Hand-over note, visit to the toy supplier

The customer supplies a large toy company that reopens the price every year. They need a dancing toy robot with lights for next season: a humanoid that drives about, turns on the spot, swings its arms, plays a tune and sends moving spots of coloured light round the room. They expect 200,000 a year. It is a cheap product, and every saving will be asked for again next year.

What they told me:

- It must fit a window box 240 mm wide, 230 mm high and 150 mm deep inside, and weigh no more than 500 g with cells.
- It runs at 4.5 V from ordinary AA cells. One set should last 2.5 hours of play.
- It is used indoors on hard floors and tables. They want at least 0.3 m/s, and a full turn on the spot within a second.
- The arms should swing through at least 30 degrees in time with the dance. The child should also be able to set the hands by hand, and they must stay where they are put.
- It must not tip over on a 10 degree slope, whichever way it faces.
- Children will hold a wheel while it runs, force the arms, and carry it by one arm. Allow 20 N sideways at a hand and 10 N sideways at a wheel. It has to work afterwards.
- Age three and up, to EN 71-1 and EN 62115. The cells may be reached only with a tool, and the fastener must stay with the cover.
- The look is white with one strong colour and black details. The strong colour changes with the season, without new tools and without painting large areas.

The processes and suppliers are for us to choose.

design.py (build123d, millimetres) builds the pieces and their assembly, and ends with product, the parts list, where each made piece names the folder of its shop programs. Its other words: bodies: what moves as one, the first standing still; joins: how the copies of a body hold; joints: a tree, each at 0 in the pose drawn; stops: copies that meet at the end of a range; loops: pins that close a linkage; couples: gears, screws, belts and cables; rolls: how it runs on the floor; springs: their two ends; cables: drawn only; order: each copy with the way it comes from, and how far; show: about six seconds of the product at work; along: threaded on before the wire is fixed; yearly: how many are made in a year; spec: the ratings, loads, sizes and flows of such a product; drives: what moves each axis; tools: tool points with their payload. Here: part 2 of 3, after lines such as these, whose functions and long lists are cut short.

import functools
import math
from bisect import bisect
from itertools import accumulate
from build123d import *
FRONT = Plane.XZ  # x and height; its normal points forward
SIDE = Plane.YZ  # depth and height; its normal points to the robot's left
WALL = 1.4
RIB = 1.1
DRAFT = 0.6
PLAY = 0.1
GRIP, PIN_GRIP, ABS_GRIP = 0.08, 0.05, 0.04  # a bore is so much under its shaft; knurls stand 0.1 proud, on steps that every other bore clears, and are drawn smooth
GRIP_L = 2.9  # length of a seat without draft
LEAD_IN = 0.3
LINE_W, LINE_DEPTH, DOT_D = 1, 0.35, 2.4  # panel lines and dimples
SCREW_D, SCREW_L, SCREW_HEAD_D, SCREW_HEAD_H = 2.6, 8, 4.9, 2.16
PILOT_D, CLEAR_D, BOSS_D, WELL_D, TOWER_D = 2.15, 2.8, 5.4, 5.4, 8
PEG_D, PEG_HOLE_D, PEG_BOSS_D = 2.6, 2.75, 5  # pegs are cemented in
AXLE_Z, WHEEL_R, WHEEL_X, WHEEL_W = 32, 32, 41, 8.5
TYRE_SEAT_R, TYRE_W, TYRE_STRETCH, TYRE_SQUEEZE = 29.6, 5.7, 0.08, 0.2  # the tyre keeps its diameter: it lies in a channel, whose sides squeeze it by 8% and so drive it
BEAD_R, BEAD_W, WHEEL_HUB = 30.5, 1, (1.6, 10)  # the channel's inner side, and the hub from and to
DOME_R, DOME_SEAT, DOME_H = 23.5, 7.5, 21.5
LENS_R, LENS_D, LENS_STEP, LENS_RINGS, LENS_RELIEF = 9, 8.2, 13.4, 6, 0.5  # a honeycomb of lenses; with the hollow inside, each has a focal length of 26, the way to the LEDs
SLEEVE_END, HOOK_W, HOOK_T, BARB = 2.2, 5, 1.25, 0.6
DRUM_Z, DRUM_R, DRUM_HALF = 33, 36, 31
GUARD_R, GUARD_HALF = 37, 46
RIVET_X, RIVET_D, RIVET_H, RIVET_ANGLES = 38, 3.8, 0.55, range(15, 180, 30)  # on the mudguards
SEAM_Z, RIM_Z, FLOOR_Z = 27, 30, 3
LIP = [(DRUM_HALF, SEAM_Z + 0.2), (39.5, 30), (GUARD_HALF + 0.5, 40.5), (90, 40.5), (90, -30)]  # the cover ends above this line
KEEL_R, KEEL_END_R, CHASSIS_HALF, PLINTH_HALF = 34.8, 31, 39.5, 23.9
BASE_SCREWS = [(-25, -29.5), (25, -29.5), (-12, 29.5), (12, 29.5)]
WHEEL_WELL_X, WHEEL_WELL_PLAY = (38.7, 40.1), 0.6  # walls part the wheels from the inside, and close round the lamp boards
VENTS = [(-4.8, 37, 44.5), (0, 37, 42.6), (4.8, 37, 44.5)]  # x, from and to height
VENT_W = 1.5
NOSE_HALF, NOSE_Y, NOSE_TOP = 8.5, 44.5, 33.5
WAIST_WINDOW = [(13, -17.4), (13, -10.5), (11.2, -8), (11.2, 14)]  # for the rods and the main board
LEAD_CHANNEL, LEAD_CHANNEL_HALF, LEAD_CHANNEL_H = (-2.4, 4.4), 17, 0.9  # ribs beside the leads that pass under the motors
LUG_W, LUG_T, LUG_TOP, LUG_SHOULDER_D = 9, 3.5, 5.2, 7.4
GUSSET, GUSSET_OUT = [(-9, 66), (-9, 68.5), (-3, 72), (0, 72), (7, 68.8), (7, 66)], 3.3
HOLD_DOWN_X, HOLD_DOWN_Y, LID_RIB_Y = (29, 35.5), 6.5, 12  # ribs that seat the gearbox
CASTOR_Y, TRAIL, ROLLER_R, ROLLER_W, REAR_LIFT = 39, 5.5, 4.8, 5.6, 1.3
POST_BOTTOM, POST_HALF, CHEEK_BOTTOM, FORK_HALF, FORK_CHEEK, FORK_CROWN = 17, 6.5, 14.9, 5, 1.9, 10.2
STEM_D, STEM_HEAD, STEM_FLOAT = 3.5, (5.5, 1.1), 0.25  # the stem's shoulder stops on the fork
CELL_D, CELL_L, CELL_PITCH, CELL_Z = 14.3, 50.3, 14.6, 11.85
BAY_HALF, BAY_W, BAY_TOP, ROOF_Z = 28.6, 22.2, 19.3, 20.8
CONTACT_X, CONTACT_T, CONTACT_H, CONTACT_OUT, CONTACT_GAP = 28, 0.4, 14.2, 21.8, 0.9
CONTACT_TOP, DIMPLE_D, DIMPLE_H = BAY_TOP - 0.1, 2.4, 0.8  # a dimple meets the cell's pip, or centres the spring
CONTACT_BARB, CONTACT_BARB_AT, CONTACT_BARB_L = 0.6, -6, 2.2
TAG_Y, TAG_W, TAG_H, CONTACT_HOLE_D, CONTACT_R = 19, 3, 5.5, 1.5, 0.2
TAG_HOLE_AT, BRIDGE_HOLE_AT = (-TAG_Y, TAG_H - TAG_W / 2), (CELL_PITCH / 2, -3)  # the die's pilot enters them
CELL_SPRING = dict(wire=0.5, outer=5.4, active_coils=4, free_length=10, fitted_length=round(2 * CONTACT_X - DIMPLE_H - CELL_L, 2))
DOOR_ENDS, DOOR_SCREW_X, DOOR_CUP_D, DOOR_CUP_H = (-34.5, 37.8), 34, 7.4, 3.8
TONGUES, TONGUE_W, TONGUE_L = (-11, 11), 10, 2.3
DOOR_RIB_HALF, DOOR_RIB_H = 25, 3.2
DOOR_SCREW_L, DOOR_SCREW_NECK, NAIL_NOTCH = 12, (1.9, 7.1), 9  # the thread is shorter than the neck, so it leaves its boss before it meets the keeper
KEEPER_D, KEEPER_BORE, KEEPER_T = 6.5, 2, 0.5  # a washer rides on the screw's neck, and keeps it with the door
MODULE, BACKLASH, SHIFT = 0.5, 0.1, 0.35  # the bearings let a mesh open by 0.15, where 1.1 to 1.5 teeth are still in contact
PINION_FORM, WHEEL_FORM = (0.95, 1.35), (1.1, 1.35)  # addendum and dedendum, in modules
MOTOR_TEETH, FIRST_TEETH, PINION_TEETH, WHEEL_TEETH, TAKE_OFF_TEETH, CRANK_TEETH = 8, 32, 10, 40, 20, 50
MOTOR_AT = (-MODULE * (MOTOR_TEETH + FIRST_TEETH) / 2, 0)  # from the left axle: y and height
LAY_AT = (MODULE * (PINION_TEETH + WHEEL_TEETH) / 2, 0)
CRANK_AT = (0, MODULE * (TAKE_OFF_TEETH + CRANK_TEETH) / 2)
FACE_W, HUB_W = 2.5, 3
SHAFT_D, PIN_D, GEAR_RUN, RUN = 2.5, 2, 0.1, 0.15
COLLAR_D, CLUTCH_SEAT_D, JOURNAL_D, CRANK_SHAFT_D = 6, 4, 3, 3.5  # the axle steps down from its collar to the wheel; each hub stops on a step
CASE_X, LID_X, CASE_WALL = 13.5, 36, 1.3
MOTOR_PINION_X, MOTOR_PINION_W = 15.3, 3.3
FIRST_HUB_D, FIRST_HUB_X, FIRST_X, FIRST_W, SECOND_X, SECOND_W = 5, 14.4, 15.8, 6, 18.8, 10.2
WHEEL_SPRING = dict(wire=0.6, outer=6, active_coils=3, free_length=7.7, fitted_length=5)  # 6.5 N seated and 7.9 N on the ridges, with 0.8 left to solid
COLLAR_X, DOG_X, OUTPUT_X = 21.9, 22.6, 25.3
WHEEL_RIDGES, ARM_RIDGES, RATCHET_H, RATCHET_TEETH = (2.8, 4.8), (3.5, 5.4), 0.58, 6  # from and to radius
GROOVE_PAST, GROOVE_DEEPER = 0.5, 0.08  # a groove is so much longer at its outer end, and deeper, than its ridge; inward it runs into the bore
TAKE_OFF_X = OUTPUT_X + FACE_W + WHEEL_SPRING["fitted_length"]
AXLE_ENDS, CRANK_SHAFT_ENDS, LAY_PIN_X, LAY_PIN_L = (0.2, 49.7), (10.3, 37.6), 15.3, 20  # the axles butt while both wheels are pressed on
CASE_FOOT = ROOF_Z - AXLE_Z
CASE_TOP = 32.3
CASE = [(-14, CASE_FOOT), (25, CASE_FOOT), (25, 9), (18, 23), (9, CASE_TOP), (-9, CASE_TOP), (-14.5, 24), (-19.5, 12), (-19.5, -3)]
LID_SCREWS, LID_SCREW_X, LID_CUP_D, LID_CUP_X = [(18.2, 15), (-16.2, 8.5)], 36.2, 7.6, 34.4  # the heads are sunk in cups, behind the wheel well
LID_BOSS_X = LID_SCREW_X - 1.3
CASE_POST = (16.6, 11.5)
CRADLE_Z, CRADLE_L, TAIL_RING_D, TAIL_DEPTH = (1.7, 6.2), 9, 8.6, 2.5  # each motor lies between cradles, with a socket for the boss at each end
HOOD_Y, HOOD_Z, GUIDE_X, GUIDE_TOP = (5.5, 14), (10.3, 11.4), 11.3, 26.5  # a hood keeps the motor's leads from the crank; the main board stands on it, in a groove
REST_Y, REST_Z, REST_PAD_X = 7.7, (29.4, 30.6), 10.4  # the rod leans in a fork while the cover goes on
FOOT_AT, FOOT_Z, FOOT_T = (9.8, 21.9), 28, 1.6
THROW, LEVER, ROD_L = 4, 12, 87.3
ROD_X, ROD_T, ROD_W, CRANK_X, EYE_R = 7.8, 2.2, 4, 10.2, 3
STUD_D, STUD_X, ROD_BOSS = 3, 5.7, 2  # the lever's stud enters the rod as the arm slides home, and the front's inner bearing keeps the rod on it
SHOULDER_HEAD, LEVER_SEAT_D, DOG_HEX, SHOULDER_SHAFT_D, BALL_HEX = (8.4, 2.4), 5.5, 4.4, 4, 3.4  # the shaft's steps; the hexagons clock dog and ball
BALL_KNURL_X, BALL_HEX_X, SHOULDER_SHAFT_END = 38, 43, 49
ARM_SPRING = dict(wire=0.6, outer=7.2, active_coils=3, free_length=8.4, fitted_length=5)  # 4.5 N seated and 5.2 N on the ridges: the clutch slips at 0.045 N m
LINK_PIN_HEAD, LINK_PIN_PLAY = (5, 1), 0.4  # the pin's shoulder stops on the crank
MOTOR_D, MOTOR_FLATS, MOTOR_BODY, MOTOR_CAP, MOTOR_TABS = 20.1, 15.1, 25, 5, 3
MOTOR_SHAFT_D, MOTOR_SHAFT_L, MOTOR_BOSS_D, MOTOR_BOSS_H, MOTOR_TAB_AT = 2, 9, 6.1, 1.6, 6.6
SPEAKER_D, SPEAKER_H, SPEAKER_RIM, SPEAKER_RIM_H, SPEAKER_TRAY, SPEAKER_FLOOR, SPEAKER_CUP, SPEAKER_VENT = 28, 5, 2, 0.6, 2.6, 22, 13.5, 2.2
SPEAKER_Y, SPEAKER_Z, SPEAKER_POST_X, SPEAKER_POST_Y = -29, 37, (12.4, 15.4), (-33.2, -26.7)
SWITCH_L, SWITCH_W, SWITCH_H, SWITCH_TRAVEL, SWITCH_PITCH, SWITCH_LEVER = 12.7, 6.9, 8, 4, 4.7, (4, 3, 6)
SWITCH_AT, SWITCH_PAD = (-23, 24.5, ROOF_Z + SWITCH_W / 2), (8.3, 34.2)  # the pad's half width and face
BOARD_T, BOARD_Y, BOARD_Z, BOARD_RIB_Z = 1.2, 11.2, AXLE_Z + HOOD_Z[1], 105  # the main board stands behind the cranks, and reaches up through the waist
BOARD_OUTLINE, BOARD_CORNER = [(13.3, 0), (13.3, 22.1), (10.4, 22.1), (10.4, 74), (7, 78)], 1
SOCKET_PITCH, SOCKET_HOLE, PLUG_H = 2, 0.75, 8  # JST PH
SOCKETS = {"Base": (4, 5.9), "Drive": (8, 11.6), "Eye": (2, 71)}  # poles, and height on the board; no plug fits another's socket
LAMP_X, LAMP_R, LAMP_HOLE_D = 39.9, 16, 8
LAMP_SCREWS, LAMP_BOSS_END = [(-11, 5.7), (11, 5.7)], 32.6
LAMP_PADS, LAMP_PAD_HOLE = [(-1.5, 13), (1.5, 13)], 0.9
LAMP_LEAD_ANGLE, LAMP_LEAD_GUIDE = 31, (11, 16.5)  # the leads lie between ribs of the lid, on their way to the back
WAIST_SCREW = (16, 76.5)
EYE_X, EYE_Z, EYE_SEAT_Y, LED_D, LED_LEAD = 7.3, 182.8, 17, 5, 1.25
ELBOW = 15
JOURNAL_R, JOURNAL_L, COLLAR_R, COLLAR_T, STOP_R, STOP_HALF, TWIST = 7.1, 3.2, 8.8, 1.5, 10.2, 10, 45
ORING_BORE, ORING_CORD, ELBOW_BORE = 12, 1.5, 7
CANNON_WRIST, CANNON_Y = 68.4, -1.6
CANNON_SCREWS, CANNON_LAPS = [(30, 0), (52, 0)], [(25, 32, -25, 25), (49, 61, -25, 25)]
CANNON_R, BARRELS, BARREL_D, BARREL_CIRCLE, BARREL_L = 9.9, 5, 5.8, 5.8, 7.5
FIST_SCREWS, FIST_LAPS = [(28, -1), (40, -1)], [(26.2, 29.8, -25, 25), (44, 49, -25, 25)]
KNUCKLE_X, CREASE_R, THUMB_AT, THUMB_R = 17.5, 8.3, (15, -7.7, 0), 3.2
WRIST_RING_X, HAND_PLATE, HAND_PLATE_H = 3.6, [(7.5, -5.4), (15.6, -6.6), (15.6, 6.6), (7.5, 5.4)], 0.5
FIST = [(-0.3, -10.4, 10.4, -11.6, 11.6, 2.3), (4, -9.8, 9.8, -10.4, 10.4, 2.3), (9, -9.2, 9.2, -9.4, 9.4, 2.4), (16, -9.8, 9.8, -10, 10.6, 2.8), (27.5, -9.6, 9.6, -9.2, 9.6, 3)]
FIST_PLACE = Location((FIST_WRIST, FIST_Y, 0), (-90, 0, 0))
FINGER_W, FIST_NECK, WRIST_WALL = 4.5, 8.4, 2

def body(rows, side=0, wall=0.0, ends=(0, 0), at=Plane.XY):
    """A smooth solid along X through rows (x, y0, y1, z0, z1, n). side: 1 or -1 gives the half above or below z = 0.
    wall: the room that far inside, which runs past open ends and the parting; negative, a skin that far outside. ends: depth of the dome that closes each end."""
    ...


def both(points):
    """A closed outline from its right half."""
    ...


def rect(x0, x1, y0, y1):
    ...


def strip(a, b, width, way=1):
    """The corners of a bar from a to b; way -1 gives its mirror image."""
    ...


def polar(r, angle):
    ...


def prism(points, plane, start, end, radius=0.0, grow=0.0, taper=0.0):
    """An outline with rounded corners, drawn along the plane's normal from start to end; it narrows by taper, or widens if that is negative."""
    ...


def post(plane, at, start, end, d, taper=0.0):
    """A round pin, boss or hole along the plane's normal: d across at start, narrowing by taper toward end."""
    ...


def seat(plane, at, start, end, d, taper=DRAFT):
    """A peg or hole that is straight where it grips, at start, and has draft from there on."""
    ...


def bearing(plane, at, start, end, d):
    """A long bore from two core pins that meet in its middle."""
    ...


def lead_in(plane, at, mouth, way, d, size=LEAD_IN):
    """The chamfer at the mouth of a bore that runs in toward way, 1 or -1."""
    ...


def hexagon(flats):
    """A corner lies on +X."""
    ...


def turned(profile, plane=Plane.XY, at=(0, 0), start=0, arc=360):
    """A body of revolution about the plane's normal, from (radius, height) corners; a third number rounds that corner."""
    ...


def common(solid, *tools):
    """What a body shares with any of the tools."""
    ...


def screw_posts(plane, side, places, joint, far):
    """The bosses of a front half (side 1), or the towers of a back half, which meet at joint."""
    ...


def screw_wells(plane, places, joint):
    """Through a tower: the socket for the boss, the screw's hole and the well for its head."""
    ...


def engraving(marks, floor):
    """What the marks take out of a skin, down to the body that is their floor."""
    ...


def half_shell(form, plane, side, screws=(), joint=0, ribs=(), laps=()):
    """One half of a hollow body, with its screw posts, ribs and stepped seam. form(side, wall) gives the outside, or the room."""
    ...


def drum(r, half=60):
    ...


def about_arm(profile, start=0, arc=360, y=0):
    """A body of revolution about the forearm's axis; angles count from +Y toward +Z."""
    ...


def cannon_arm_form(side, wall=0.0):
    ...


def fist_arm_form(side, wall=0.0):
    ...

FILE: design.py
def forearm_half(form, side, screws, laps):
    """X is the forearm's axis, Z its front. The bore squeezes the O-ring, and the block behind it ends the twist."""
    end, free = ELBOW + JOURNAL_L, TWIST + STOP_HALF
    stop = about_arm([(COLLAR_R + 0.3, end - 1), (20, end - 1), (20, end + COLLAR_T), (COLLAR_R + 0.3, end + COLLAR_T)], (0 if side > 0 else 180) + free, 180 - 2 * free)
    with BuildPart() as half:
        add(half_shell(form, Plane.XY, side, screws, 0, [stop], laps))
        add(post(SIDE, (0, 0), ELBOW - 1, end + 0.5, 2 * JOURNAL_R + 0.4), mode=Mode.SUBTRACT)
    return half.part


def cannon_arm_half(side):
    w = CANNON_WRIST
    groove = [(0, w - 7), (CANNON_R - 1.2, w - 7), (CANNON_R - 1.2, w - 3.8), (CANNON_R + 0.85, w - 3.8), (CANNON_R + 0.85, w - 2.1), (CANNON_R + PLAY, w - 2.1), (CANNON_R + PLAY, w + 1), (0, w + 1)]
    key = prism(rect(w - 4, w - 2, CANNON_Y - 1, CANNON_Y + 1), Plane.XY, side * (CANNON_R + 0.05), side * 12)
    with BuildPart() as half:
        add(forearm_half(cannon_arm_form, side, CANNON_SCREWS, CANNON_LAPS))
        add(about_arm(groove, -90 * side, y=CANNON_Y) - key, mode=Mode.SUBTRACT)
    return half.part


def make_cannon_arm_front():
    return cannon_arm_half(1)


def make_cannon_arm_back():
    return cannon_arm_half(-1)


def fist_neck(start, end, grow=0.0):
    """A rounded square, which can't turn in the wrist."""
    return prism(rect(-FIST_NECK, FIST_NECK, -FIST_NECK, FIST_NECK), SIDE, start, end, 6 + grow, grow)


def fist_arm_half(side):
    with BuildPart() as half:
        add(forearm_half(fist_arm_form, side, FIST_SCREWS, FIST_LAPS))
        add(FIST_PLACE * fist_neck(-4, 1, PLAY), mode=Mode.SUBTRACT)
    return half.part


def make_fist_arm_front():
    return fist_arm_half(1)


def make_fist_arm_back():
    return fist_arm_half(-1)


def make_cannon():
    """Z points out of the wrist, from the cuff's end."""
    with BuildPart() as cannon:
        add(turned([(0, 1.3), (CANNON_R - 0.05, 1.3, 0.6), (CANNON_R, -2.2), (CANNON_R + 0.75, -2.2), (CANNON_R + 0.75, -3.7), (CANNON_R - WALL, -3.7), (CANNON_R - WALL - 0.1, -0.2), (0, -0.2)]))
        add([prism(rect(-1.1, 1.1, way * CANNON_R, way * 12), Plane.XY, -4, -2) for way in (-1, 1)], mode=Mode.SUBTRACT)
        for k in range(BARRELS):
            at = polar(BARREL_CIRCLE, 90 + k * 360 / BARRELS)
            add(turned([(0, 1), (BARREL_D / 2, 1), (BARREL_D / 2 - 0.25, 1.3 + BARREL_L, 0.5), (1.5, 1.3 + BARREL_L), (1.35, 1.5), (0, 1.5)], at=at))
        add(post(Plane.XY, (0, 0), 1, BARREL_L + 2, 3.6, 1.5))
    return cannon.part


def fist_core(grow=0.0):
    half = FIST_NECK - 1.3 + grow
    with BuildPart() as core:
        add(prism(rect(-half, half, -half, half), SIDE, -WRIST_WALL - 3, 23.5 + grow, 5 + grow, taper=DRAFT))
        fillet(core.faces().sort_by(Axis.X)[-1].edges(), 4.4 + grow)
    return core.part


def make_fist():
    """X points out of the wrist, the fingers lie side by side along Y and curl toward +Z."""
    with BuildPart() as fist:
        add(body(FIST, ends=(0, 7)))
        add(engraving([prism(rect(-13, 13, -13, 13), SIDE, WRIST_RING_X - LINE_W / 2, WRIST_RING_X + LINE_W / 2)], body(FIST, 0, LINE_DEPTH, (0, 7))), mode=Mode.SUBTRACT)
        add(common(body(FIST, 0, -HAND_PLATE_H, (0, 7)), prism(HAND_PLATE, Plane.XY, -4, -14, 1)))
        add(about_arm([(0, -1), (13, -1), (13, 0.45), (0, -0.35)]), mode=Mode.SUBTRACT)
        add(fist_neck(-WRIST_WALL - 1, 1))
        add(fist_neck(-WRIST_WALL - 3, 0, 0.7) & about_arm([(0, -WRIST_WALL - 2.4), (13, -WRIST_WALL - 1.6), (13, -WRIST_WALL - 0.6), (0, -WRIST_WALL + 0.2)]))
        for k in (-1, 0, 1):  # creases between the fingers
            add(turned([(CREASE_R, k * FINGER_W), (13, k * FINGER_W + 1.9), (13, k * FINGER_W - 1.9)], FRONT, (KNUCKLE_X, 0), -95, 210), mode=Mode.SUBTRACT)
        add(turned([(0, -4), (THUMB_R, -4, 2.9), (THUMB_R, 7, 2.9), (0, 7)], Plane(THUMB_AT, (0, 0, 1), (1, 0, 0))))  # thumb
        add(fist_core(), mode=Mode.SUBTRACT)
    return fist.part


# ---------------------------------------------------------------- base

def nose(way, wall=0.0):
    """The cap over a castor's stem."""
    r, top = NOSE_HALF - wall, NOSE_TOP - wall
    return turned([(0, SEAM_Z - 1), (r, SEAM_Z - 1), (r - 0.3, top, 2.4 - wall), (0, top)], at=(0, way * (NOSE_Y - NOSE_HALF)), start=-way * 90)


def wheel_well(way, r):
    """The wall behind a wheel, with an arch for the lamp board."""
    (inside, outside), bottom, top, arch = WHEEL_WELL_X, RIM_Z + 0.2, DRUM_Z + DRUM_R + 1, LAMP_R + WHEEL_WELL_PLAY
    lean = (top - bottom) * math.tan(math.radians(DRAFT))
    with BuildPart() as wall:
        add(prism([(way * inside, bottom), (way * outside, bottom), (way * (outside + lean), top), (way * (inside - lean), top)], FRONT, -40, 40))
        add(drum(r), mode=Mode.INTERSECT)
        add(post(SIDE, (0, bottom), -50, 50, 2 * arch + 0.2), mode=Mode.SUBTRACT)
        add(post(SIDE, (0, AXLE_Z), -50, 50, 2 * arch), mode=Mode.SUBTRACT)
    return wall.part


def rivet():
    """A domed head on a mudguard, along Z from the drum's axis."""
    foot = GUARD_R - 0.25
    with BuildPart() as head:
        with BuildSketch(Plane.XZ):
            with BuildLine():
                Polyline((0, foot + RIVET_H), (0, foot - 0.5), (RIVET_D / 2, foot - 0.5), (RIVET_D / 2, foot))
                TangentArc((0, foot + RIVET_H), (RIVET_D / 2, foot), tangent=(1, 0))
            make_face()
        revolve(axis=Axis.Z)
    return head.part


def make_base_cover():
    inner = DRUM_R - WALL
    outside = [(DRUM_R, DRUM_HALF), (GUARD_R, DRUM_HALF + 0.6), (GUARD_R - 0.2, 41), (GUARD_R - 0.7, 44.5), (GUARD_R - 1.4, GUARD_HALF)]
    wall = [*outside, (inner, GUARD_HALF + 0.1), (inner, -GUARD_HALF - 0.1), *((r, -x) for r, x in outside[::-1])]
    arch = turned(wall, SIDE, (0, DRUM_Z), 1, 178)
    fins = [prism(rect(-RIB / 2, RIB / 2, SPEAKER_Y - 3, SPEAKER_Y + 3), Plane.XY, SPEAKER_Z + SPEAKER_D / 2 + PLAY, 60),  # hold speaker and switch down
            prism(rect(SWITCH_AT[0] - RIB / 2, SWITCH_AT[0] + RIB / 2, 26, 32), Plane.XY, SWITCH_AT[2] + SWITCH_W / 2 + PLAY, 60, taper=-DRAFT)]
    fins += [prism(rect(*(way * x for x in HOLD_DOWN_X), y - WALL / 2, y + WALL / 2), Plane.XY, AXLE_Z + CASE_TOP + PLAY, 70, taper=-DRAFT) for way in (-1, 1) for y in (-HOLD_DOWN_Y, HOLD_DOWN_Y)]
    with BuildPart() as cover:
        add(arch)
        for end in arch.faces().filter_by(GeomType.PLANE).sort_by(Axis.Z)[:2]:
            extrude(end, 7)
        for way in (-1, 1):
            add(nose(way) - drum(inner + 0.6))
            add(nose(way, WALL), mode=Mode.SUBTRACT)
        add([Location((way * RIVET_X, 0, DRUM_Z), (90 - angle, 0, 0)) * rivet() for way in (-1, 1) for angle in RIVET_ANGLES])
        add(prism(both(LIP), FRONT, -60, 60), mode=Mode.SUBTRACT)
        add([wheel_well(way, inner + 0.7) for way in (-1, 1)])
        add(common(drum(inner + 0.7), *screw_posts(Plane.XY, 1, BASE_SCREWS, RIM_Z, 60), *fins))
        x, z = WAIST_SCREW
        for way in (-1, 1):  # lugs for the trunk's lower bosses
            lug = prism(rect(way * x - LUG_W / 2, way * x + LUG_W / 2, -LUG_T, 0), Plane.XY, DRUM_Z + inner + 0.5, z + LUG_TOP, 0, 0.05, DRAFT)
            add(lug - post(FRONT, (way * x, z), -1, 5, BOSS_D + 0.3))
            for at in (way * x - GUSSET_OUT, way * x + GUSSET_OUT):
                add(prism(GUSSET, SIDE, at - WALL / 2, at + WALL / 2) - drum(inner + 0.7))
        add(prism(both(WAIST_WINDOW), Plane.XY, 60, 72, 0.8), mode=Mode.SUBTRACT)
        add([prism(rect(x - VENT_W / 2, x + VENT_W / 2, low, high), FRONT, 30, 40, 0.6) for x, low, high in VENTS], mode=Mode.SUBTRACT)
    return cover.part


def keel(r, half, bottom, top):
    """The drum's underside, with an upright lip that enters the cover."""
    wide = math.sqrt(r * r - (DRUM_Z - SEAM_Z) ** 2)
    with BuildPart() as part:
        with BuildSketch(SIDE):
            with BuildLine():
                ThreePointArc((-wide, SEAM_Z), (0, DRUM_Z - r), (wide, SEAM_Z))
                Polyline((wide, SEAM_Z), (wide, top), (-wide, top), (-wide, SEAM_Z))
            make_face()
        extrude(amount=50, both=True)
        add(prism(rect(-half, half, -50, 50), Plane.XY, top, bottom, taper=DRAFT), mode=Mode.INTERSECT)
    return part.part


def chassis_form(wall=0.0):
    top = RIM_Z + wall
    with BuildPart() as form:
        add(keel(KEEL_R - wall, DRUM_HALF - wall, FLOOR_Z + 6 * wall, top))
        add(keel(KEEL_END_R - wall, CHASSIS_HALF - wall, FLOOR_Z + 8 * wall, top))
        add(prism(rect(-CHASSIS_HALF, CHASSIS_HALF, -PLINTH_HALF, PLINTH_HALF), Plane.XY, top, FLOOR_Z + 2 * wall, grow=-wall, taper=DRAFT))
        add(prism(rect(SWITCH_AT[0] - SWITCH_PAD[0], SWITCH_AT[0] + SWITCH_PAD[0], BAY_W, SWITCH_PAD[1]), Plane.XY, top, ROOF_Z - WALL + wall, grow=-wall, taper=DRAFT))
    return form.part


def castor_post(way, lift):
    """The socket for a castor's stem, between two cheeks."""
    y, bottom = way * CASTOR_Y, POST_BOTTOM + lift
    with BuildPart() as bracket:
        add(prism(rect(-POST_HALF, POST_HALF, way * 30, y + way * 3.4), Plane.XY, SEAM_Z, SEAM_Z - WALL, 1.5))
        add(post(Plane.XY, (0, y), SEAM_Z + lift, bottom, 6.4, DRAFT))
        for x in (-POST_HALF + 0.9, 0, POST_HALF - 0.9):
            add(prism(rect(x - 0.8, x + 0.8, way * 26, y + way * (1.8 if x else -1)), Plane.XY, SEAM_Z - 1, CHEEK_BOTTOM + lift if x else bottom + 0.5, taper=DRAFT))
        add([*bearing(Plane.XY, (0, y), bottom, SEAM_Z + lift, STEM_D + RUN), lead_in(Plane.XY, (0, y), SEAM_Z + lift, -1, STEM_D + RUN)], mode=Mode.SUBTRACT)
        add(prism(rect(-0.8, 0.8, y, y + way * 4), Plane.XY, bottom, SEAM_Z - 2.5, taper=DRAFT), mode=Mode.SUBTRACT)
    return bracket.part


def switch_slot(grow=0.0, start=30, end=36):
    x, _, z = SWITCH_AT
    half = (SWITCH_LEVER[0] + SWITCH_TRAVEL + 1) / 2 + grow
    return prism(rect(x - half, x + half, start, end), Plane.XY, z - 2 - grow, RIM_Z + 1, taper=-1)


def tag_slot(way, grow=0.0):
    return prism(rect(way * (CONTACT_X - PLAY), way * (CONTACT_X + 1), -way * (TAG_Y - TAG_W / 2 - 0.2), -way * (TAG_Y + TAG_W / 2 + 0.2)), Plane.XY, BAY_TOP, ROOF_Z + 1, grow=grow)


def make_chassis():
    sx, sy, _ = SWITCH_AT
    feet = [(way * FOOT_AT[0], way * FOOT_AT[1]) for way in (-1, 1)]
    speaker_posts = [rect(*(way * x for x in SPEAKER_POST_X), *SPEAKER_POST_Y) for way in (-1, 1)]
    door_seat, door_head = FLOOR_Z + DOOR_CUP_H + KEEPER_T, FLOOR_Z + DOOR_CUP_H - WALL
    with BuildPart() as room:
        add(chassis_form(WALL))
        add(prism(rect(-BAY_HALF, BAY_HALF, -BAY_W, BAY_W), Plane.XY, FLOOR_Z, ROOF_Z, grow=WALL, taper=DRAFT), mode=Mode.SUBTRACT)
        add(screw_posts(Plane.XY, -1, BASE_SCREWS, RIM_Z, 28), mode=Mode.SUBTRACT)
        add([post(Plane.XY, at, FOOT_Z, 10, BOSS_D, -DRAFT) for at in feet], mode=Mode.SUBTRACT)
        add(post(Plane.XY, (DOOR_SCREW_X, 0), door_head + DOOR_SCREW_L + 1, FLOOR_Z, BOSS_D, -DRAFT), mode=Mode.SUBTRACT)
        add(prism(rect(BAY_HALF + 1, CHASSIS_HALF - 1, -5.2, 5.2), Plane.XY, door_seat + WALL, FLOOR_Z), mode=Mode.SUBTRACT)
        add([prism(outline, Plane.XY, RIM_Z + WALL, 10, taper=-DRAFT) for outline in speaker_posts], mode=Mode.SUBTRACT)
        for way in (-1, 1):  # the switch's pocket
            edge = sx + way * (SWITCH_L / 2 + 0.25)
            add(prism([(edge, 34), (edge, sy - 0.25), (edge - way * 0.7, sy - 0.25), (edge - way * 0.7, sy - 1.4), (edge + way * RIB, sy - 1.4), (edge + way * RIB, 34)], Plane.XY, SEAM_Z - 0.5, 10, taper=-DRAFT), mode=Mode.SUBTRACT)
        add(prism(rect(sx - RIB / 2, sx + RIB / 2, BAY_W, 34), Plane.XY, ROOF_Z, 10, taper=-DRAFT), mode=Mode.SUBTRACT)
        add([prism(rect(x - 0.5, x + 0.5, -LEAD_CHANNEL_HALF, LEAD_CHANNEL_HALF), Plane.XY, ROOF_Z - 0.5, ROOF_Z + LEAD_CHANNEL_H) for x in LEAD_CHANNEL], mode=Mode.SUBTRACT)
        add([prism(rect(way * (LID_X + WALL + 1.5 * PLAY), way * CHASSIS_HALF, y - 1, y + 1), Plane.XY, RIM_Z - 1, FLOOR_Z, taper=-DRAFT) for way in (-1, 1) for y in (-LID_RIB_Y, LID_RIB_Y)], mode=Mode.SUBTRACT)
    with BuildPart() as bay:
        add(prism(rect(-BAY_HALF, BAY_HALF, -BAY_W, BAY_W), Plane.XY, FLOOR_Z, BAY_TOP, taper=DRAFT))
        for way in (-1, 1):  # ridges between the cells, and the ribs that the contacts slide behind
            y, x = way * CELL_PITCH / 2, way * (CONTACT_X - 0.2)
            add(prism(rect(-20, 20, y - 0.55, y + 0.55), Plane.XY, BAY_TOP - 3.6, BAY_TOP, taper=-5), mode=Mode.SUBTRACT)
            for y0, y1 in ((-BAY_W - 1, 1 - CONTACT_OUT), (CONTACT_OUT - 1, BAY_W + 1), (-y - 1.9, -y + 1.9)):
                add(prism(rect(x - way * 1, x, y0, y1), Plane.XY, FLOOR_Z + 4, BAY_TOP, taper=-DRAFT), mode=Mode.SUBTRACT)
            add(prism(rect(x - way * 0.4, x + way * 2, -y - 0.55, -y + 0.55), Plane.XY, FLOOR_Z + 4, BAY_TOP, taper=-DRAFT), mode=Mode.SUBTRACT)
    with BuildPart() as chassis:
        add(chassis_form())
        add([castor_post(-1, 0), castor_post(1, REAR_LIFT)])
        add(room.part, mode=Mode.SUBTRACT)
        for outline in speaker_posts:  # they rise past the rim, and are grooved for the speaker
            add(prism(outline, Plane.XY, RIM_Z + WALL, RIM_Z - 1, taper=-DRAFT))
            add(prism(outline, Plane.XY, RIM_Z + WALL, SPEAKER_Z + 1, taper=DRAFT))
        add(post(FRONT, (0, SPEAKER_Z), -SPEAKER_Y + PLAY, -SPEAKER_Y - 1.2, SPEAKER_D + 2 * PLAY), mode=Mode.SUBTRACT)
        add(prism(rect(-SPEAKER_D / 2 - PLAY, SPEAKER_D / 2 + PLAY, SPEAKER_Z, 45), FRONT, -SPEAKER_Y + PLAY, -SPEAKER_Y - 1.2), mode=Mode.SUBTRACT)
        add(bay.part, mode=Mode.SUBTRACT)
        add(prism(rect(*DOOR_ENDS, -BAY_W, BAY_W), Plane.XY, FLOOR_Z, FLOOR_Z + WALL, grow=0.02), mode=Mode.SUBTRACT)
        add(post(Plane.XY, (DOOR_SCREW_X, 0), FLOOR_Z, door_seat, DOOR_CUP_D + 0.5, 5), mode=Mode.SUBTRACT)
        add(post(Plane.XY, (DOOR_SCREW_X, 0), door_head + DOOR_SCREW_NECK[1], door_seat, CLEAR_D, -DRAFT), mode=Mode.SUBTRACT)
        add(post(Plane.XY, (DOOR_SCREW_X, 0), door_head + DOOR_SCREW_NECK[1], 20, PILOT_D, DRAFT), mode=Mode.SUBTRACT)
        add(prism(rect(DOOR_ENDS[1] - 1, WHEEL_X, -NAIL_NOTCH / 2, NAIL_NOTCH / 2), Plane.XY, FLOOR_Z, FLOOR_Z + WALL), mode=Mode.SUBTRACT)
        for y in TONGUES:
            across = (y - TONGUE_W / 2 - 0.3, y + TONGUE_W / 2 + 0.3)
            add(prism(rect(DOOR_ENDS[0], -BAY_HALF - WALL, *across), Plane.XY, FLOOR_Z, 7), mode=Mode.SUBTRACT)
            add(prism(rect(DOOR_ENDS[0] - TONGUE_L - 0.3, -BAY_HALF - WALL, *across), Plane.XY, FLOOR_Z + WALL, 7), mode=Mode.SUBTRACT)
        for way in (-1, 1):  # for the contacts' tags and the axles' bearings
            add(tag_slot(way), mode=Mode.SUBTRACT)
            add(post(SIDE, (0, AXLE_Z), way * (LID_X + 1), way * WHEEL_X, 6), mode=Mode.SUBTRACT)
        add(switch_slot(), mode=Mode.SUBTRACT)
        add(screw_wells(Plane.XY, BASE_SCREWS, RIM_Z), mode=Mode.SUBTRACT)
        add([post(Plane.XY, at, FOOT_Z, ROOF_Z, PILOT_D, DRAFT) for at in feet], mode=Mode.SUBTRACT)
    return chassis.part


def make_battery_door():
    """Its underside lies on z = 0."""
    hinge = DOOR_ENDS[0]
    with BuildPart() as door:
        add(prism(rect(*DOOR_ENDS, -BAY_W, BAY_W), Plane.XY, 0, WALL, 0.8, -0.15))
        add(post(Plane.XY, (DOOR_SCREW_X, 0), WALL, DOOR_CUP_H, DOOR_CUP_D - 0.1, 5))
        for y in TONGUES:
            tongue = [(hinge + 0.15, WALL), (hinge + 2.2, WALL), (hinge + 1.5, WALL + 1.7), (hinge - TONGUE_L, WALL + 1.5), (hinge - TONGUE_L, WALL + 0.2), (hinge + 0.15, WALL + 0.05)]
            add(prism(tongue, FRONT, -y - TONGUE_W / 2, -y + TONGUE_W / 2))
        add(post(Plane.XY, (DOOR_SCREW_X, 0), 0, DOOR_CUP_H - WALL, WELL_D - 0.1, 2), mode=Mode.SUBTRACT)
        add(post(Plane.XY, (DOOR_SCREW_X, 0), 0, DOOR_CUP_H, CLEAR_D), mode=Mode.SUBTRACT)
        add([prism(rect(-DOOR_RIB_HALF, DOOR_RIB_HALF, y - 0.6, y + 0.6), Plane.XY, WALL, WALL + DOOR_RIB_H, taper=1) for y in (-CELL_PITCH / 2, CELL_PITCH / 2)])
    return door.part


def make_screw_keeper():
    with BuildPart() as keeper:
        with BuildSketch():
            Circle(KEEPER_D / 2)
            Circle(KEEPER_BORE / 2, mode=Mode.SUBTRACT)
        extrude(amount=KEEPER_T)
    return keeper.part


def barbed(x, way):
    """A contact's edge from bottom to top, with the barb that bites into the bay's wall."""
    return [(x, -CONTACT_H), (x, CONTACT_BARB_AT), (x + way * CONTACT_BARB, CONTACT_BARB_AT), (x, CONTACT_BARB_AT + CONTACT_BARB_L), (x, 0)]


BRIDGE_OUTLINE = [*barbed(CONTACT_OUT, 1), *barbed(CONTACT_GAP - CELL_PITCH / 2, -1)[::-1]]
END_OUTLINE = [*barbed(-CELL_PITCH / 2 - CONTACT_GAP, 1), *((-TAG_Y + way * TAG_W / 2, y) for way, y in ((1, 0), (1, TAG_H), (-1, TAG_H), (-1, 0))), *barbed(-CONTACT_OUT, -1)[::-1]]
BRIDGE_DIMPLES, END_DIMPLES = ([(n * CELL_PITCH, CELL_Z - CONTACT_TOP) for n in cells] for cells in ((0, 1), (-1,)))


def contact_plate(outline, dimples, hole):
    """The cells lie below z = 0."""
    with BuildPart() as plate:
        add(prism(outline, Plane.XY, 0, CONTACT_T, CONTACT_R))
        for z, mode in ((0, Mode.ADD), (CONTACT_T, Mode.SUBTRACT)):
            add([post(Plane.XY, at, z, z - DIMPLE_H, DIMPLE_D + 2 * DIMPLE_H, 45) for at in dimples], mode=mode)
        add(post(Plane.XY, hole, 0, CONTACT_T, CONTACT_HOLE_D), mode=Mode.SUBTRACT)
    return plate.part


def make_bridge_contact():
    return contact_plate(BRIDGE_OUTLINE, BRIDGE_DIMPLES, BRIDGE_HOLE_AT)


def make_end_contact():
    return contact_plate(END_OUTLINE, END_DIMPLES, TAG_HOLE_AT)


def coil(spring):
    with BuildPart() as part:
        with BuildSketch():
            Circle(spring["outer"] / 2)
            Circle(spring["outer"] / 2 - spring["wire"], mode=Mode.SUBTRACT)
        extrude(amount=spring["fitted_length"])
    return part.part


def make_cell_spring():
    return coil(CELL_SPRING)


def make_castor_fork():
    """The stem's axis is Z, the floor z = 0."""
    cheek = [(-TRAIL - 3.2, FORK_CROWN + WALL), (-TRAIL - 2.8, ROLLER_R - 2.8), (-TRAIL + 2.4, ROLLER_R - 2.8), (3.4, FORK_CROWN - 1), (3.5, FORK_CROWN + WALL)]
    with BuildPart() as fork:
        add(prism(cheek, SIDE, -FORK_HALF, FORK_HALF, 1.3))
        add(prism(rect(-FORK_HALF, FORK_HALF, -15, 8), Plane.XY, FORK_CROWN + WALL, 0, taper=DRAFT), mode=Mode.INTERSECT)
        add(prism(rect(FORK_CHEEK - FORK_HALF, FORK_HALF - FORK_CHEEK, -15, 8), Plane.XY, FORK_CROWN, 0, taper=-DRAFT), mode=Mode.SUBTRACT)
        add(post(Plane.XY, (0, 0), FORK_CROWN + 1, POST_BOTTOM, 6.2, 2))
        add([post(Plane.XY, (0, 0), FORK_CROWN, POST_BOTTOM, SHAFT_D - GRIP), lead_in(Plane.XY, (0, 0), POST_BOTTOM, -1, SHAFT_D - GRIP)], mode=Mode.SUBTRACT)
        add([post(SIDE, (-TRAIL, ROLLER_R), -FORK_HALF, FORK_HALF, PIN_D - PIN_GRIP), lead_in(SIDE, (-TRAIL, ROLLER_R), FORK_HALF - 0.05, -1, PIN_D - PIN_GRIP)], mode=Mode.SUBTRACT)
    return fork.part


def make_roller():
    half, bore = ROLLER_W / 2, (PIN_D + 0.2) / 2
    with BuildPart() as roller:
        add(turned([(bore, -half), (ROLLER_R - 0.06, -half, 1), (ROLLER_R, 0), (ROLLER_R - 0.06, half, 1), (bore, half)]))
    return roller.part


def make_wheel():
    """Z points outward from its inner face. The axle stops on the floor of its bore."""
    bed, sleeve, (hub, hub_end) = TYRE_SEAT_R, DOME_R + PLAY, WHEEL_HUB
    rim = [(bed - WALL, 0), (BEAD_R - 0.5, 0), (BEAD_R, 0.5), (BEAD_R, BEAD_W), (bed, BEAD_W), (bed, TYRE_W), (WHEEL_R - 0.8, TYRE_W), (WHEEL_R - 1, WHEEL_W, 2.2), (sleeve + 0.4, WHEEL_W),
           (sleeve + 0.06, WHEEL_W - 0.4), (sleeve, SLEEVE_END), (sleeve + 1.3, SLEEVE_END), (sleeve + 1.4, WHEEL_W - WALL), (bed - WALL - 0.1, WHEEL_W - WALL)]
    with BuildPart() as wheel:
        add(turned(rim))
        add([post(Plane.XY, (0, 0), DOME_SEAT, end, 6.2, DRAFT) for end in (hub, hub_end)])
        with PolarLocations(0, 6):  # open spokes let the light through
            add(prism(rect(2, sleeve + 0.7, -1, 1), Plane.XY, DOME_SEAT, 4, taper=1))
        add(bore(SHAFT_D - ABS_GRIP, hub, AXLE_ENDS[1] - WHEEL_X), mode=Mode.SUBTRACT)
    return wheel.part


def make_tyre():
    r, inner, outer = TYRE_SEAT_R - TYRE_STRETCH, BEAD_W - TYRE_SQUEEZE, TYRE_W + TYRE_SQUEEZE
    with BuildPart() as tyre:
        add(turned([(r, inner), (WHEEL_R, inner, 1.2), (WHEEL_R, outer, 0.8), (r - 0.04, outer)]))
    return tyre.part


def make_dome():
    """Its rim lies on z = 0. Each lens throws a beam from each LED."""
    centre, catch, ground = Vector(0, 0, DOME_H - DOME_R), SLEEVE_END - DOME_SEAT - 0.1, DOME_R - LENS_RELIEF
    hook = [(DOME_R - HOOK_T, 0.5), (DOME_R - HOOK_T + 0.1, catch - 1.6), (DOME_R - 0.05, catch - 1.6), (DOME_R + BARB, catch - 0.3), (DOME_R + BARB, catch), (DOME_R, catch), (DOME_R - 0.05, 0), (DOME_R - 0.5, 0.5)]
    edge = DOME_R - LENS_R + math.sqrt(LENS_R ** 2 - LENS_D ** 2 / 4)
    with BuildPart() as lens:
        with Locations((0, 0, DOME_R - LENS_R)):
            Sphere(LENS_R, rotation=(0, 90, 0))
        split(bisect_by=Plane.XY.offset(edge))
    places = [Rot(0, 0, (k + ring % 2 / 2) * 360 / count) * Rot(0, ring * LENS_STEP, 0) for ring in range(LENS_RINGS)
              for count in [max(round(60 * math.sin(math.radians(ring * LENS_STEP)) / LENS_STEP) * 6, 1)] for k in range(count)]
    with BuildPart() as dome:
        with Locations(centre):
            Sphere(ground, rotation=(0, 0, 15))
        split(bisect_by=Plane.XY)
        add([Pos(centre) * place * lens.part for place in places])
        add(post(Plane.XY, (0, 0), 0, WHEEL_W - DOME_SEAT + 0.2, 2 * DOME_R - 0.1, 1))
        with Locations(centre):
            Sphere(ground - WALL + 0.2, rotation=(0, 0, 15), mode=Mode.SUBTRACT)
        arc = math.degrees(HOOK_W / DOME_R)
        add([turned(hook, start=a - arc / 2, arc=arc) for a in (30, 150, 270)])
    return dome.part


# ---------------------------------------------------------------- gearbox

def toothed(teeth, shift, start, end):
    """An involute spur gear along Z, with a tooth on +X. A shifted pinion leaves all the backlash to its wheel."""
    pitch, alpha, (addendum, dedendum) = MODULE * teeth / 2, math.radians(20), PINION_FORM if shift > 0 else WHEEL_FORM
    base, root, tip = pitch * math.cos(alpha), pitch + MODULE * (shift - dedendum), pitch + MODULE * (shift + addendum)
    thinned = 0 if shift > 0 else BACKLASH if shift else BACKLASH / 2
    involute = lambda r: math.tan(a := math.acos(min(base / r, 1))) - a
    half = lambda r: math.degrees((MODULE * (math.pi / 2 + 2 * shift * math.tan(alpha)) - thinned) / (2 * pitch) + involute(pitch) - involute(r))
    foot = base if shift > 0 else root
    radii, edges = (foot, (max(foot, base) + tip) / 2, tip), []
    for k in range(teeth):
        a = k * 360 / teeth
        rise, fall = ([polar(r, a + way * half(r)) for r in radii] for way in (-1, 1))
        gap = [polar(r, angle) for angle, steps in ((a + half(root), (foot, root)), (a + 360 / teeth - half(root), (root, foot))) for r in dict.fromkeys(steps)]
        edges += [Edge.make_three_point_arc(*rise), Edge.make_line(rise[2], fall[2]), Edge.make_three_point_arc(*fall[::-1]), *map(Edge.make_line, gap, gap[1:])]
    return Solid.extrude(Pos(0, 0, start) * Face(Wire(edges)), (0, 0, end - start))

def ratchet(z, radii, height=RATCHET_H):
    """The V ridges of a slip clutch, on a face at that height; their flanks stand at 45 degrees."""
    foot = RATCHET_H + 0.12
    ridge = prism([(-foot - 0.2, z - 0.2), (foot + 0.2, z - 0.2), (foot - height, z + height), (height - foot, z + height)], SIDE, *radii)
    return [Rot(0, 0, k * 360 / RATCHET_TEETH) * ridge for k in range(RATCHET_TEETH)]


def grooves(ridges):
    """For those ridges, in a face at z = 0; only the flanks meet."""
    return ratchet(0, (1.8, ridges[1] + GROOVE_PAST), RATCHET_H + GROOVE_DEEPER)


def bore(d, mouth, end):
    """A hole along Z, with a lead-in at its mouth."""
    return turned([(0, mouth), (d / 2 + LEAD_IN, mouth), (d / 2, mouth + math.copysign(LEAD_IN, end - mouth)), (d / 2, end), (0, end)])


def make_motor_pinion():
    with BuildPart() as pinion:
        add(toothed(MOTOR_TEETH, SHIFT, 0, MOTOR_PINION_W))
        add(bore(MOTOR_SHAFT_D - PIN_GRIP, 0, MOTOR_PINION_W), mode=Mode.SUBTRACT)
    return pinion.part


def make_first_gear():
    hub = FIRST_HUB_X - FIRST_X
    with BuildPart() as gear:
        add(toothed(FIRST_TEETH, -SHIFT, 0, FACE_W))
        add(toothed(PINION_TEETH, SHIFT, FACE_W, FIRST_W))
        add(post(Plane.XY, (0, 0), 0, hub, FIRST_HUB_D))
        add(bore(SHAFT_D + GEAR_RUN, FIRST_W, hub), mode=Mode.SUBTRACT)
    return gear.part


def make_second_gear():
    with BuildPart() as gear:
        add(toothed(WHEEL_TEETH, -SHIFT, 0, FACE_W))
        add(toothed(PINION_TEETH, SHIFT, FACE_W, SECOND_W))
        add(post(Plane.XY, (0, 0), OUTPUT_X - SECOND_X - 0.4, FACE_W, 6.4, -1))
        add(bore(PIN_D + GEAR_RUN, 0, SECOND_W), mode=Mode.SUBTRACT)
    return gear.part


def make_output_gear():
    with BuildPart() as gear:
        add(toothed(WHEEL_TEETH, -SHIFT, 0, FACE_W))
        add(grooves(WHEEL_RIDGES), mode=Mode.SUBTRACT)
        add(bore(CLUTCH_SEAT_D + GEAR_RUN, 0, FACE_W), mode=Mode.SUBTRACT)
    return gear.part


def dog(ridges, width):
    with BuildPart() as part:
        add(post(Plane.XY, (0, 0), 0, width, 2 * ridges[1] + 0.6))
        add(ratchet(width, ridges))
    return part.part


def make_wheel_dog():
    width = OUTPUT_X - DOG_X
    with BuildPart() as part:
        add(dog(WHEEL_RIDGES, width))
        add(bore(CLUTCH_SEAT_D - GRIP, 0, width), mode=Mode.SUBTRACT)
    return part.part


def make_arm_dog():
    with BuildPart() as part:
        add(dog(ARM_RIDGES, HUB_W))
        add([prism(hexagon(DOG_HEX - GRIP), Plane.XY, 0, HUB_W), lead_in(Plane.XY, (0, 0), HUB_W, -1, DOG_HEX - GRIP)], mode=Mode.SUBTRACT)
    return part.part


def make_wheel_spring():
    return coil(WHEEL_SPRING)


def make_arm_spring():
    return coil(ARM_SPRING)


def make_take_off_pinion():
    with BuildPart() as pinion:
        add(toothed(TAKE_OFF_TEETH, 0, 0, HUB_W))
        add(bore(JOURNAL_D - GRIP, 0, HUB_W), mode=Mode.SUBTRACT)
    return pinion.part


def make_crank_gear():
    with BuildPart() as gear:
        add(toothed(CRANK_TEETH, 0, 0, FACE_W))
        add(post(Plane.XY, (0, 0), FACE_W, HUB_W, 6))
        add(bore(SHAFT_D - GRIP, 0, HUB_W), mode=Mode.SUBTRACT)
    return gear.part


def arm_with_eye(length, r):
    """A hub with an arm along X."""
    with BuildPart() as part:
        with BuildSketch():
            Circle(r)
            with Locations((length, 0)):
                Circle(EYE_R)
            Polygon((0, -r + 1), (length, 0.1 - EYE_R), (length, EYE_R - 0.1), (0, r - 1), align=None)
        extrude(amount=HUB_W)
    return part.part


def make_crank():
    with BuildPart() as crank:
        add(arm_with_eye(THROW, 4))
        add([bore(SHAFT_D - GRIP, HUB_W, 0), Pos(THROW, 0, 0) * bore(PIN_D - PIN_GRIP, 0, HUB_W)], mode=Mode.SUBTRACT)
    return crank.part


def make_lever():
    tip = STUD_X - CRANK_X
    with BuildPart() as lever:
        add(arm_with_eye(LEVER, ARM_RIDGES[1] + 1.4))
        add(turned([(0, tip), (STUD_D / 2 - LEAD_IN, tip), (STUD_D / 2 - 0.04, tip + LEAD_IN), (STUD_D / 2, 0), (0, 0)], at=(LEVER, 0)))
        add([Location((0, 0, HUB_W), (180, 0, 0)) * groove for groove in grooves(ARM_RIDGES)], mode=Mode.SUBTRACT)
        add(bore(LEVER_SEAT_D + RUN, 0, HUB_W), mode=Mode.SUBTRACT)
    return lever.part


def make_rod():
    with BuildPart() as rod:
        with BuildSketch():
            Rectangle(ROD_L, ROD_W, align=(Align.MIN, Align.CENTER))
            with Locations((0, 0), (ROD_L, 0)):
                Circle(EYE_R)
        extrude(amount=ROD_T)
        add(post(Plane.XY, (ROD_L, 0), 0, -ROD_BOSS, 2 * EYE_R - 0.4, 1))
        add([bore(STUD_D + 2 * PLAY, 0, ROD_T), Pos(ROD_L, 0, 0) * bore(STUD_D + 2 * PLAY, ROD_T, -ROD_BOSS)], mode=Mode.SUBTRACT)
    return rod.part


def shaft_profile(start, *steps):
    """Radius and height round a shaft along Z, from each step's diameter and end. Both ends are chamfered."""
    ends = [start, *(end for _, end in steps)]
    first, *between, last = [(d / 2, z) for (d, end), begin in zip(steps, ends) for z in (begin, end)]
    return [(0, start), (first[0] - LEAD_IN, start), (first[0], start + LEAD_IN), *between, (last[0], last[1] - LEAD_IN), (last[0] - LEAD_IN, last[1]), (0, last[1])]


SHOULDER_SHAFT_X, ARM_DOG_X = CRANK_X - ARM_SPRING["fitted_length"], CRANK_X + HUB_W
LINK_PIN_X, STEM_TOP = CRANK_X - ROD_T - LINK_PIN_PLAY, SEAM_Z + STEM_FLOAT
SHOULDER_HEXES = [(DOG_HEX, ARM_DOG_X, ARM_DOG_X + HUB_W), (BALL_HEX, BALL_HEX_X, SHOULDER_SHAFT_END)]  # across flats, from and to
AXLE = shaft_profile(AXLE_ENDS[0], (SHAFT_D, COLLAR_X), (COLLAR_D, DOG_X), (CLUTCH_SEAT_D, TAKE_OFF_X), (JOURNAL_D, WHEEL_X + WHEEL_HUB[0] - 0.2), (SHAFT_D, AXLE_ENDS[1]))
CRANK_SHAFT = shaft_profile(CRANK_SHAFT_ENDS[0], (SHAFT_D, CRANK_X + HUB_W), (CRANK_SHAFT_D, TAKE_OFF_X), (SHAFT_D, CRANK_SHAFT_ENDS[1]))
SHOULDER_SHAFT = shaft_profile(SHOULDER_SHAFT_X - SHOULDER_HEAD[1], (SHOULDER_HEAD[0], SHOULDER_SHAFT_X), (LEVER_SEAT_D, ARM_DOG_X), (DOG_HEX + 0.6, ARM_DOG_X + HUB_W),
                               (SHOULDER_SHAFT_D, BALL_HEX_X), (BALL_HEX + 0.45, SHOULDER_SHAFT_END))
LINK_PIN = shaft_profile(LINK_PIN_X - LINK_PIN_HEAD[1], (LINK_PIN_HEAD[0], LINK_PIN_X), (STUD_D, CRANK_X), (PIN_D, CRANK_X + HUB_W - 0.1))
CASTOR_STEM = shaft_profile(-STEM_HEAD[1], (STEM_HEAD[0], 0), (STEM_D, STEM_TOP - POST_BOTTOM), (SHAFT_D, STEM_TOP - FORK_CROWN - 0.2))
ROLLER_PIN = shaft_profile(0, (PIN_D, 2 * FORK_HALF))


def make_axle():
    return turned(AXLE)


def make_crank_shaft():
    return turned(CRANK_SHAFT)


def make_shoulder_shaft():
    with BuildPart() as shaft:
        add(turned(SHOULDER_SHAFT))
        for flats, start, end in SHOULDER_HEXES:
            add(post(Plane.XY, (0, 0), start, end, 2 * flats) - prism(hexagon(flats), Plane.XY, start, end), mode=Mode.SUBTRACT)
    return shaft.part


def make_roller_pin():
    return turned(ROLLER_PIN)


def make_link_pin():
    return turned(LINK_PIN)


def make_castor_stem():
    return turned(CASTOR_STEM)


def case_room(floor, wall):
    """The inside of a gear case, open toward the lid and the chassis."""
    (left, _), (right, _), *rest = CASE
    return prism([(left, CASE_FOOT), (left, CASE_FOOT - 9), (right, CASE_FOOT - 9), *rest], SIDE, LID_X, floor, 1, -wall, DRAFT)


def case_ribs(way):
    """On one side of the crank: the hood over a motor, the groove for the main board, and a horn of the rod's fork."""
    front, back = BOARD_Y - BOARD_T - PLAY, BOARD_Y + PLAY
    ribs = [(HOOD_Y, HOOD_Z, GUIDE_X), ((front - 1, front), (HOOD_Z[0] + 0.3, GUIDE_TOP), GUIDE_X + 0.1), ((back, back + 1), (HOOD_Z[0] + 0.3, GUIDE_TOP), GUIDE_X + 0.1)]
    horn = prism(rect(way * REST_Y, way * (REST_Y + RIB), REST_Z[0] - 1, REST_Z[1]), SIDE, CASE_X, ROD_X, taper=DRAFT)
    return [horn, *(prism(rect(*(way * y for y in ys), *zs), SIDE, CASE_X, tip) for ys, zs, tip in ribs)]


def make_gear_case():
    """About the left axle. Two of them are pressed back to back on their dowels, with both motors between them."""
    floor, (my, _), tail = CASE_X + WALL, MOTOR_AT, MOTOR_BODY - CASE_X
    peg, socket, pocket = CASE_POST, (-CASE_POST[0], CASE_POST[1]), FIRST_HUB_X - PLAY
    with BuildPart() as case:
        add(prism(CASE, SIDE, LID_X, CASE_X, 2, taper=DRAFT))
        add(case_room(floor, CASE_WALL), mode=Mode.SUBTRACT)
        add([post(SIDE, at, LID_CUP_X - PLAY, LID_X, LID_CUP_D + 2 * PLAY) for at in LID_SCREWS], mode=Mode.SUBTRACT)
        add([post(SIDE, at, LID_BOSS_X, floor, BOSS_D, -DRAFT) for at in LID_SCREWS])
        add(post(SIDE, CRANK_AT, TAKE_OFF_X - 0.2, floor, CRANK_SHAFT_D + 2.4, -DRAFT))
        add(post(SIDE, LAY_AT, SECOND_X - 0.15, floor, 4.6, -1))
        add([post(SIDE, (0, 0), FIRST_X - 0.2, floor, FIRST_HUB_D + 2.6), post(SIDE, (0, 0), CASE_X, CASE_X - GRIP_L, 4.6)])
        for y in (my + way * (MOTOR_FLATS / 2 + PLAY + 0.6) for way in (-1, 1)):  # cradles for the flats of both motors
            add([prism(rect(way * y - 0.6, way * y + 0.6, *CRADLE_Z), SIDE, CASE_X, CASE_X - CRADLE_L, taper=DRAFT) for way in (-1, 1)])
        add(post(SIDE, (-my, 0), CASE_X, tail + 0.05, TAIL_RING_D))
        add([*case_ribs(-1), *case_ribs(1), prism(rect(-REST_Y - 0.5, REST_Y + 0.5, REST_Z[0], REST_Z[1] - 0.1), SIDE, CASE_X, REST_PAD_X, taper=DRAFT)])
        add([post(SIDE, peg, 0, CASE_X, 3.6, -DRAFT), post(SIDE, socket, 0, CASE_X, PEG_BOSS_D, -DRAFT), post(SIDE, peg, 0, -GRIP_L, PEG_D)])
        add([seat(SIDE, socket, 0, CASE_X, PEG_D - PIN_GRIP), lead_in(SIDE, socket, 0, 1, PEG_D - PIN_GRIP)], mode=Mode.SUBTRACT)
        x, y = FOOT_AT
        add(prism(rect(y - 3, y + 2.9, FOOT_Z - AXLE_Z, FOOT_Z - AXLE_Z + FOOT_T), SIDE, CASE_X, x - 3, 0, 0.04, DRAFT))
        add(prism(rect(0, x + CLEAR_D / 2, y - CLEAR_D / 2, y + CLEAR_D / 2), Plane.XY, FOOT_Z - AXLE_Z - 1, 0, 1.3), mode=Mode.SUBTRACT)
        add([post(SIDE, at, LID_X + 1, floor, PILOT_D, DRAFT) for at in LID_SCREWS], mode=Mode.SUBTRACT)
        add([post(SIDE, (0, 0), pocket, FIRST_X, FIRST_HUB_D + 3 * PLAY), lead_in(SIDE, (0, 0), FIRST_X - 0.2, -1, FIRST_HUB_D + 3 * PLAY)], mode=Mode.SUBTRACT)  # holds the first gear until the axle comes
        add([*bearing(SIDE, (0, 0), CASE_X - GRIP_L, pocket, SHAFT_D + GEAR_RUN), lead_in(SIDE, (0, 0), pocket, -1, SHAFT_D + GEAR_RUN)], mode=Mode.SUBTRACT)
        add([*bearing(SIDE, CRANK_AT, CASE_X, TAKE_OFF_X, CRANK_SHAFT_D + GEAR_RUN), lead_in(SIDE, CRANK_AT, TAKE_OFF_X - 0.2, -1, CRANK_SHAFT_D + 2 * GEAR_RUN)], mode=Mode.SUBTRACT)
        add([post(SIDE, LAY_AT, LAY_PIN_X, SECOND_X, PIN_D - PIN_GRIP), lead_in(SIDE, LAY_AT, SECOND_X - 0.15, -1, PIN_D - PIN_GRIP)], mode=Mode.SUBTRACT)
        add([post(SIDE, MOTOR_AT, CASE_X - 1, floor + 1, MOTOR_BOSS_D + PLAY), lead_in(SIDE, MOTOR_AT, CASE_X, 1, MOTOR_BOSS_D + PLAY)], mode=Mode.SUBTRACT)
        add([post(SIDE, (-my, 0), tail, tail + TAIL_DEPTH, MOTOR_BOSS_D + PLAY), lead_in(SIDE, (-my, 0), tail + 0.05, 1, MOTOR_BOSS_D + PLAY)], mode=Mode.SUBTRACT)
        add([prism(rect(-my - 1.7, -my + 1.7, z - 1.2, z + 1.2), SIDE, CASE_X - 1, floor + 1, 0.5) for z in (-MOTOR_TAB_AT, MOTOR_TAB_AT)], mode=Mode.SUBTRACT)
    return case.part


def lamp_lead(way, along, aside=0.0):
    """A place on the lid, on the way of the lamp's leads toward +y or -y."""
    (y, z), (dy, dz) = polar(along, LAMP_LEAD_ANGLE), polar(aside, LAMP_LEAD_ANGLE + 90)
    return way * (y + dy), LAMP_PADS[0][1] + z + dz


def make_gear_lid():
    out, lay_boss = LID_X + WALL, SECOND_X + SECOND_W + 0.15
    with BuildPart() as lid:
        add(prism(CASE, SIDE, LID_X, out, 2))
        add(post(SIDE, LAY_AT, lay_boss, LID_X, 4.6, -1))
        add([post(SIDE, at, LAMP_X, out, BOSS_D, -1) for at in [(0, 0), *LAMP_SCREWS]])
        add([post(SIDE, at, LAMP_BOSS_END, LID_X, PEG_BOSS_D, -DRAFT) for at in LAMP_SCREWS])
        add([post(SIDE, at, LID_CUP_X, out, LID_CUP_D) for at in LID_SCREWS])
        add([prism(strip(*(lamp_lead(way, along, aside) for along in LAMP_LEAD_GUIDE), 0.9), SIDE, out, out + 0.9) for way in (-1, 1) for aside in (-1.5, 1.5)])
        for at, d in (((0, 0), JOURNAL_D), (CRANK_AT, SHAFT_D)):
            add([post(SIDE, at, LID_X, LAMP_X, d + GEAR_RUN), lead_in(SIDE, at, LID_X, 1, d + GEAR_RUN)], mode=Mode.SUBTRACT)
        add([post(SIDE, at, out, mouth, PILOT_D, -DRAFT) for at in LAMP_SCREWS for mouth in (LAMP_BOSS_END, LAMP_X)], mode=Mode.SUBTRACT)
        add([post(SIDE, LAY_AT, LAY_PIN_X + LAY_PIN_L + 0.2, SECOND_X, PIN_D + 0.02, -DRAFT), lead_in(SIDE, LAY_AT, lay_boss, 1, PIN_D + 0.15, 0.5)], mode=Mode.SUBTRACT)
        for at in LID_SCREWS:
            add([post(SIDE, at, LID_CUP_X, LID_BOSS_X, BOSS_D + PLAY), post(SIDE, at, LID_CUP_X, out, CLEAR_D), post(SIDE, at, LID_SCREW_X, out, WELL_D - 0.2)], mode=Mode.SUBTRACT)
    return lid.part


# ---------------------------------------------------------------- boards

def socket_pins(name):
    poles, y = SOCKETS[name]
    return [((n - (poles - 1) / 2) * SOCKET_PITCH, y) for n in range(poles)]


def make_main_board():
    with BuildPart() as board:
        add(prism(both(BOARD_OUTLINE), Plane.XY, 0, BOARD_T, BOARD_CORNER))
        add([post(Plane.XY, pin, 0, BOARD_T, SOCKET_HOLE) for name in SOCKETS for pin in socket_pins(name)], mode=Mode.SUBTRACT)
    return board.part


def make_lamp_board():
    with BuildPart() as board:
        with BuildSketch():
            Circle(LAMP_R)
            Circle(LAMP_HOLE_D / 2, mode=Mode.SUBTRACT)
            with Locations(*LAMP_SCREWS):
                Circle(CLEAR_D / 2, mode=Mode.SUBTRACT)
            with Locations(*LAMP_PADS):
                Circle(LAMP_PAD_HOLE / 2, mode=Mode.SUBTRACT)
        extrude(amount=BOARD_T)
    return board.part


# ---------------------------------------------------------------- bought parts

def tapping_screw(shank):
    with BuildPart() as screw:
        add(turned([*shank, (SCREW_HEAD_D / 2, 0), (SCREW_HEAD_D / 2, 1.25), (1.65, SCREW_HEAD_H), (0, SCREW_HEAD_H)]))
        with PolarLocations(0, 2, angular_range=180):
            add(prism(rect(-1.3, 1.3, -0.3, 0.3), Plane.XY, 1, 3), mode=Mode.SUBTRACT)
    return screw.part


def make_screw():
    return tapping_screw([(0, -SCREW_L), (0.25, -SCREW_L), (SCREW_D / 2, 2.08 - SCREW_L), (SCREW_D / 2, 0)])


def make_door_screw():
    d, long = DOOR_SCREW_NECK
    return tapping_screw([(0, -DOOR_SCREW_L), (0.8, -DOOR_SCREW_L), (SCREW_D / 2, 0.8 - DOOR_SCREW_L), (SCREW_D / 2, -long), (d / 2, -long), (d / 2, 0)])


def make_dowel(length):
    return turned([(0, 0), (PIN_D / 2 - 0.2, 0), (PIN_D / 2, 0.2), (PIN_D / 2, length - 0.2), (PIN_D / 2 - 0.2, length), (0, length)])


def make_cell():
    r = CELL_D / 2
    return turned([(0, 0), (r - 0.4, 0), (r, 0.5), (r, CELL_L - 1.7), (r - 0.4, CELL_L - 1.2), (2.55, CELL_L - 1.2), (2.55, CELL_L), (0, CELL_L)])


def make_o_ring():
    with BuildPart() as ring:
        Torus((ORING_BORE + ORING_CORD) / 2, ORING_CORD / 2)
    return ring.part


def make_led():
    with BuildPart() as led:
        add(turned([(0, 0), (2.9, 0), (2.9, 1), (LED_D / 2, 1), (LED_D / 2, 8.6, 2.45), (0, 8.6)]))
        add([prism(rect(x - 0.25, x + 0.25, -0.25, 0.25), Plane.XY, 0, -4) for x in (-LED_LEAD, LED_LEAD)])
    return led.part
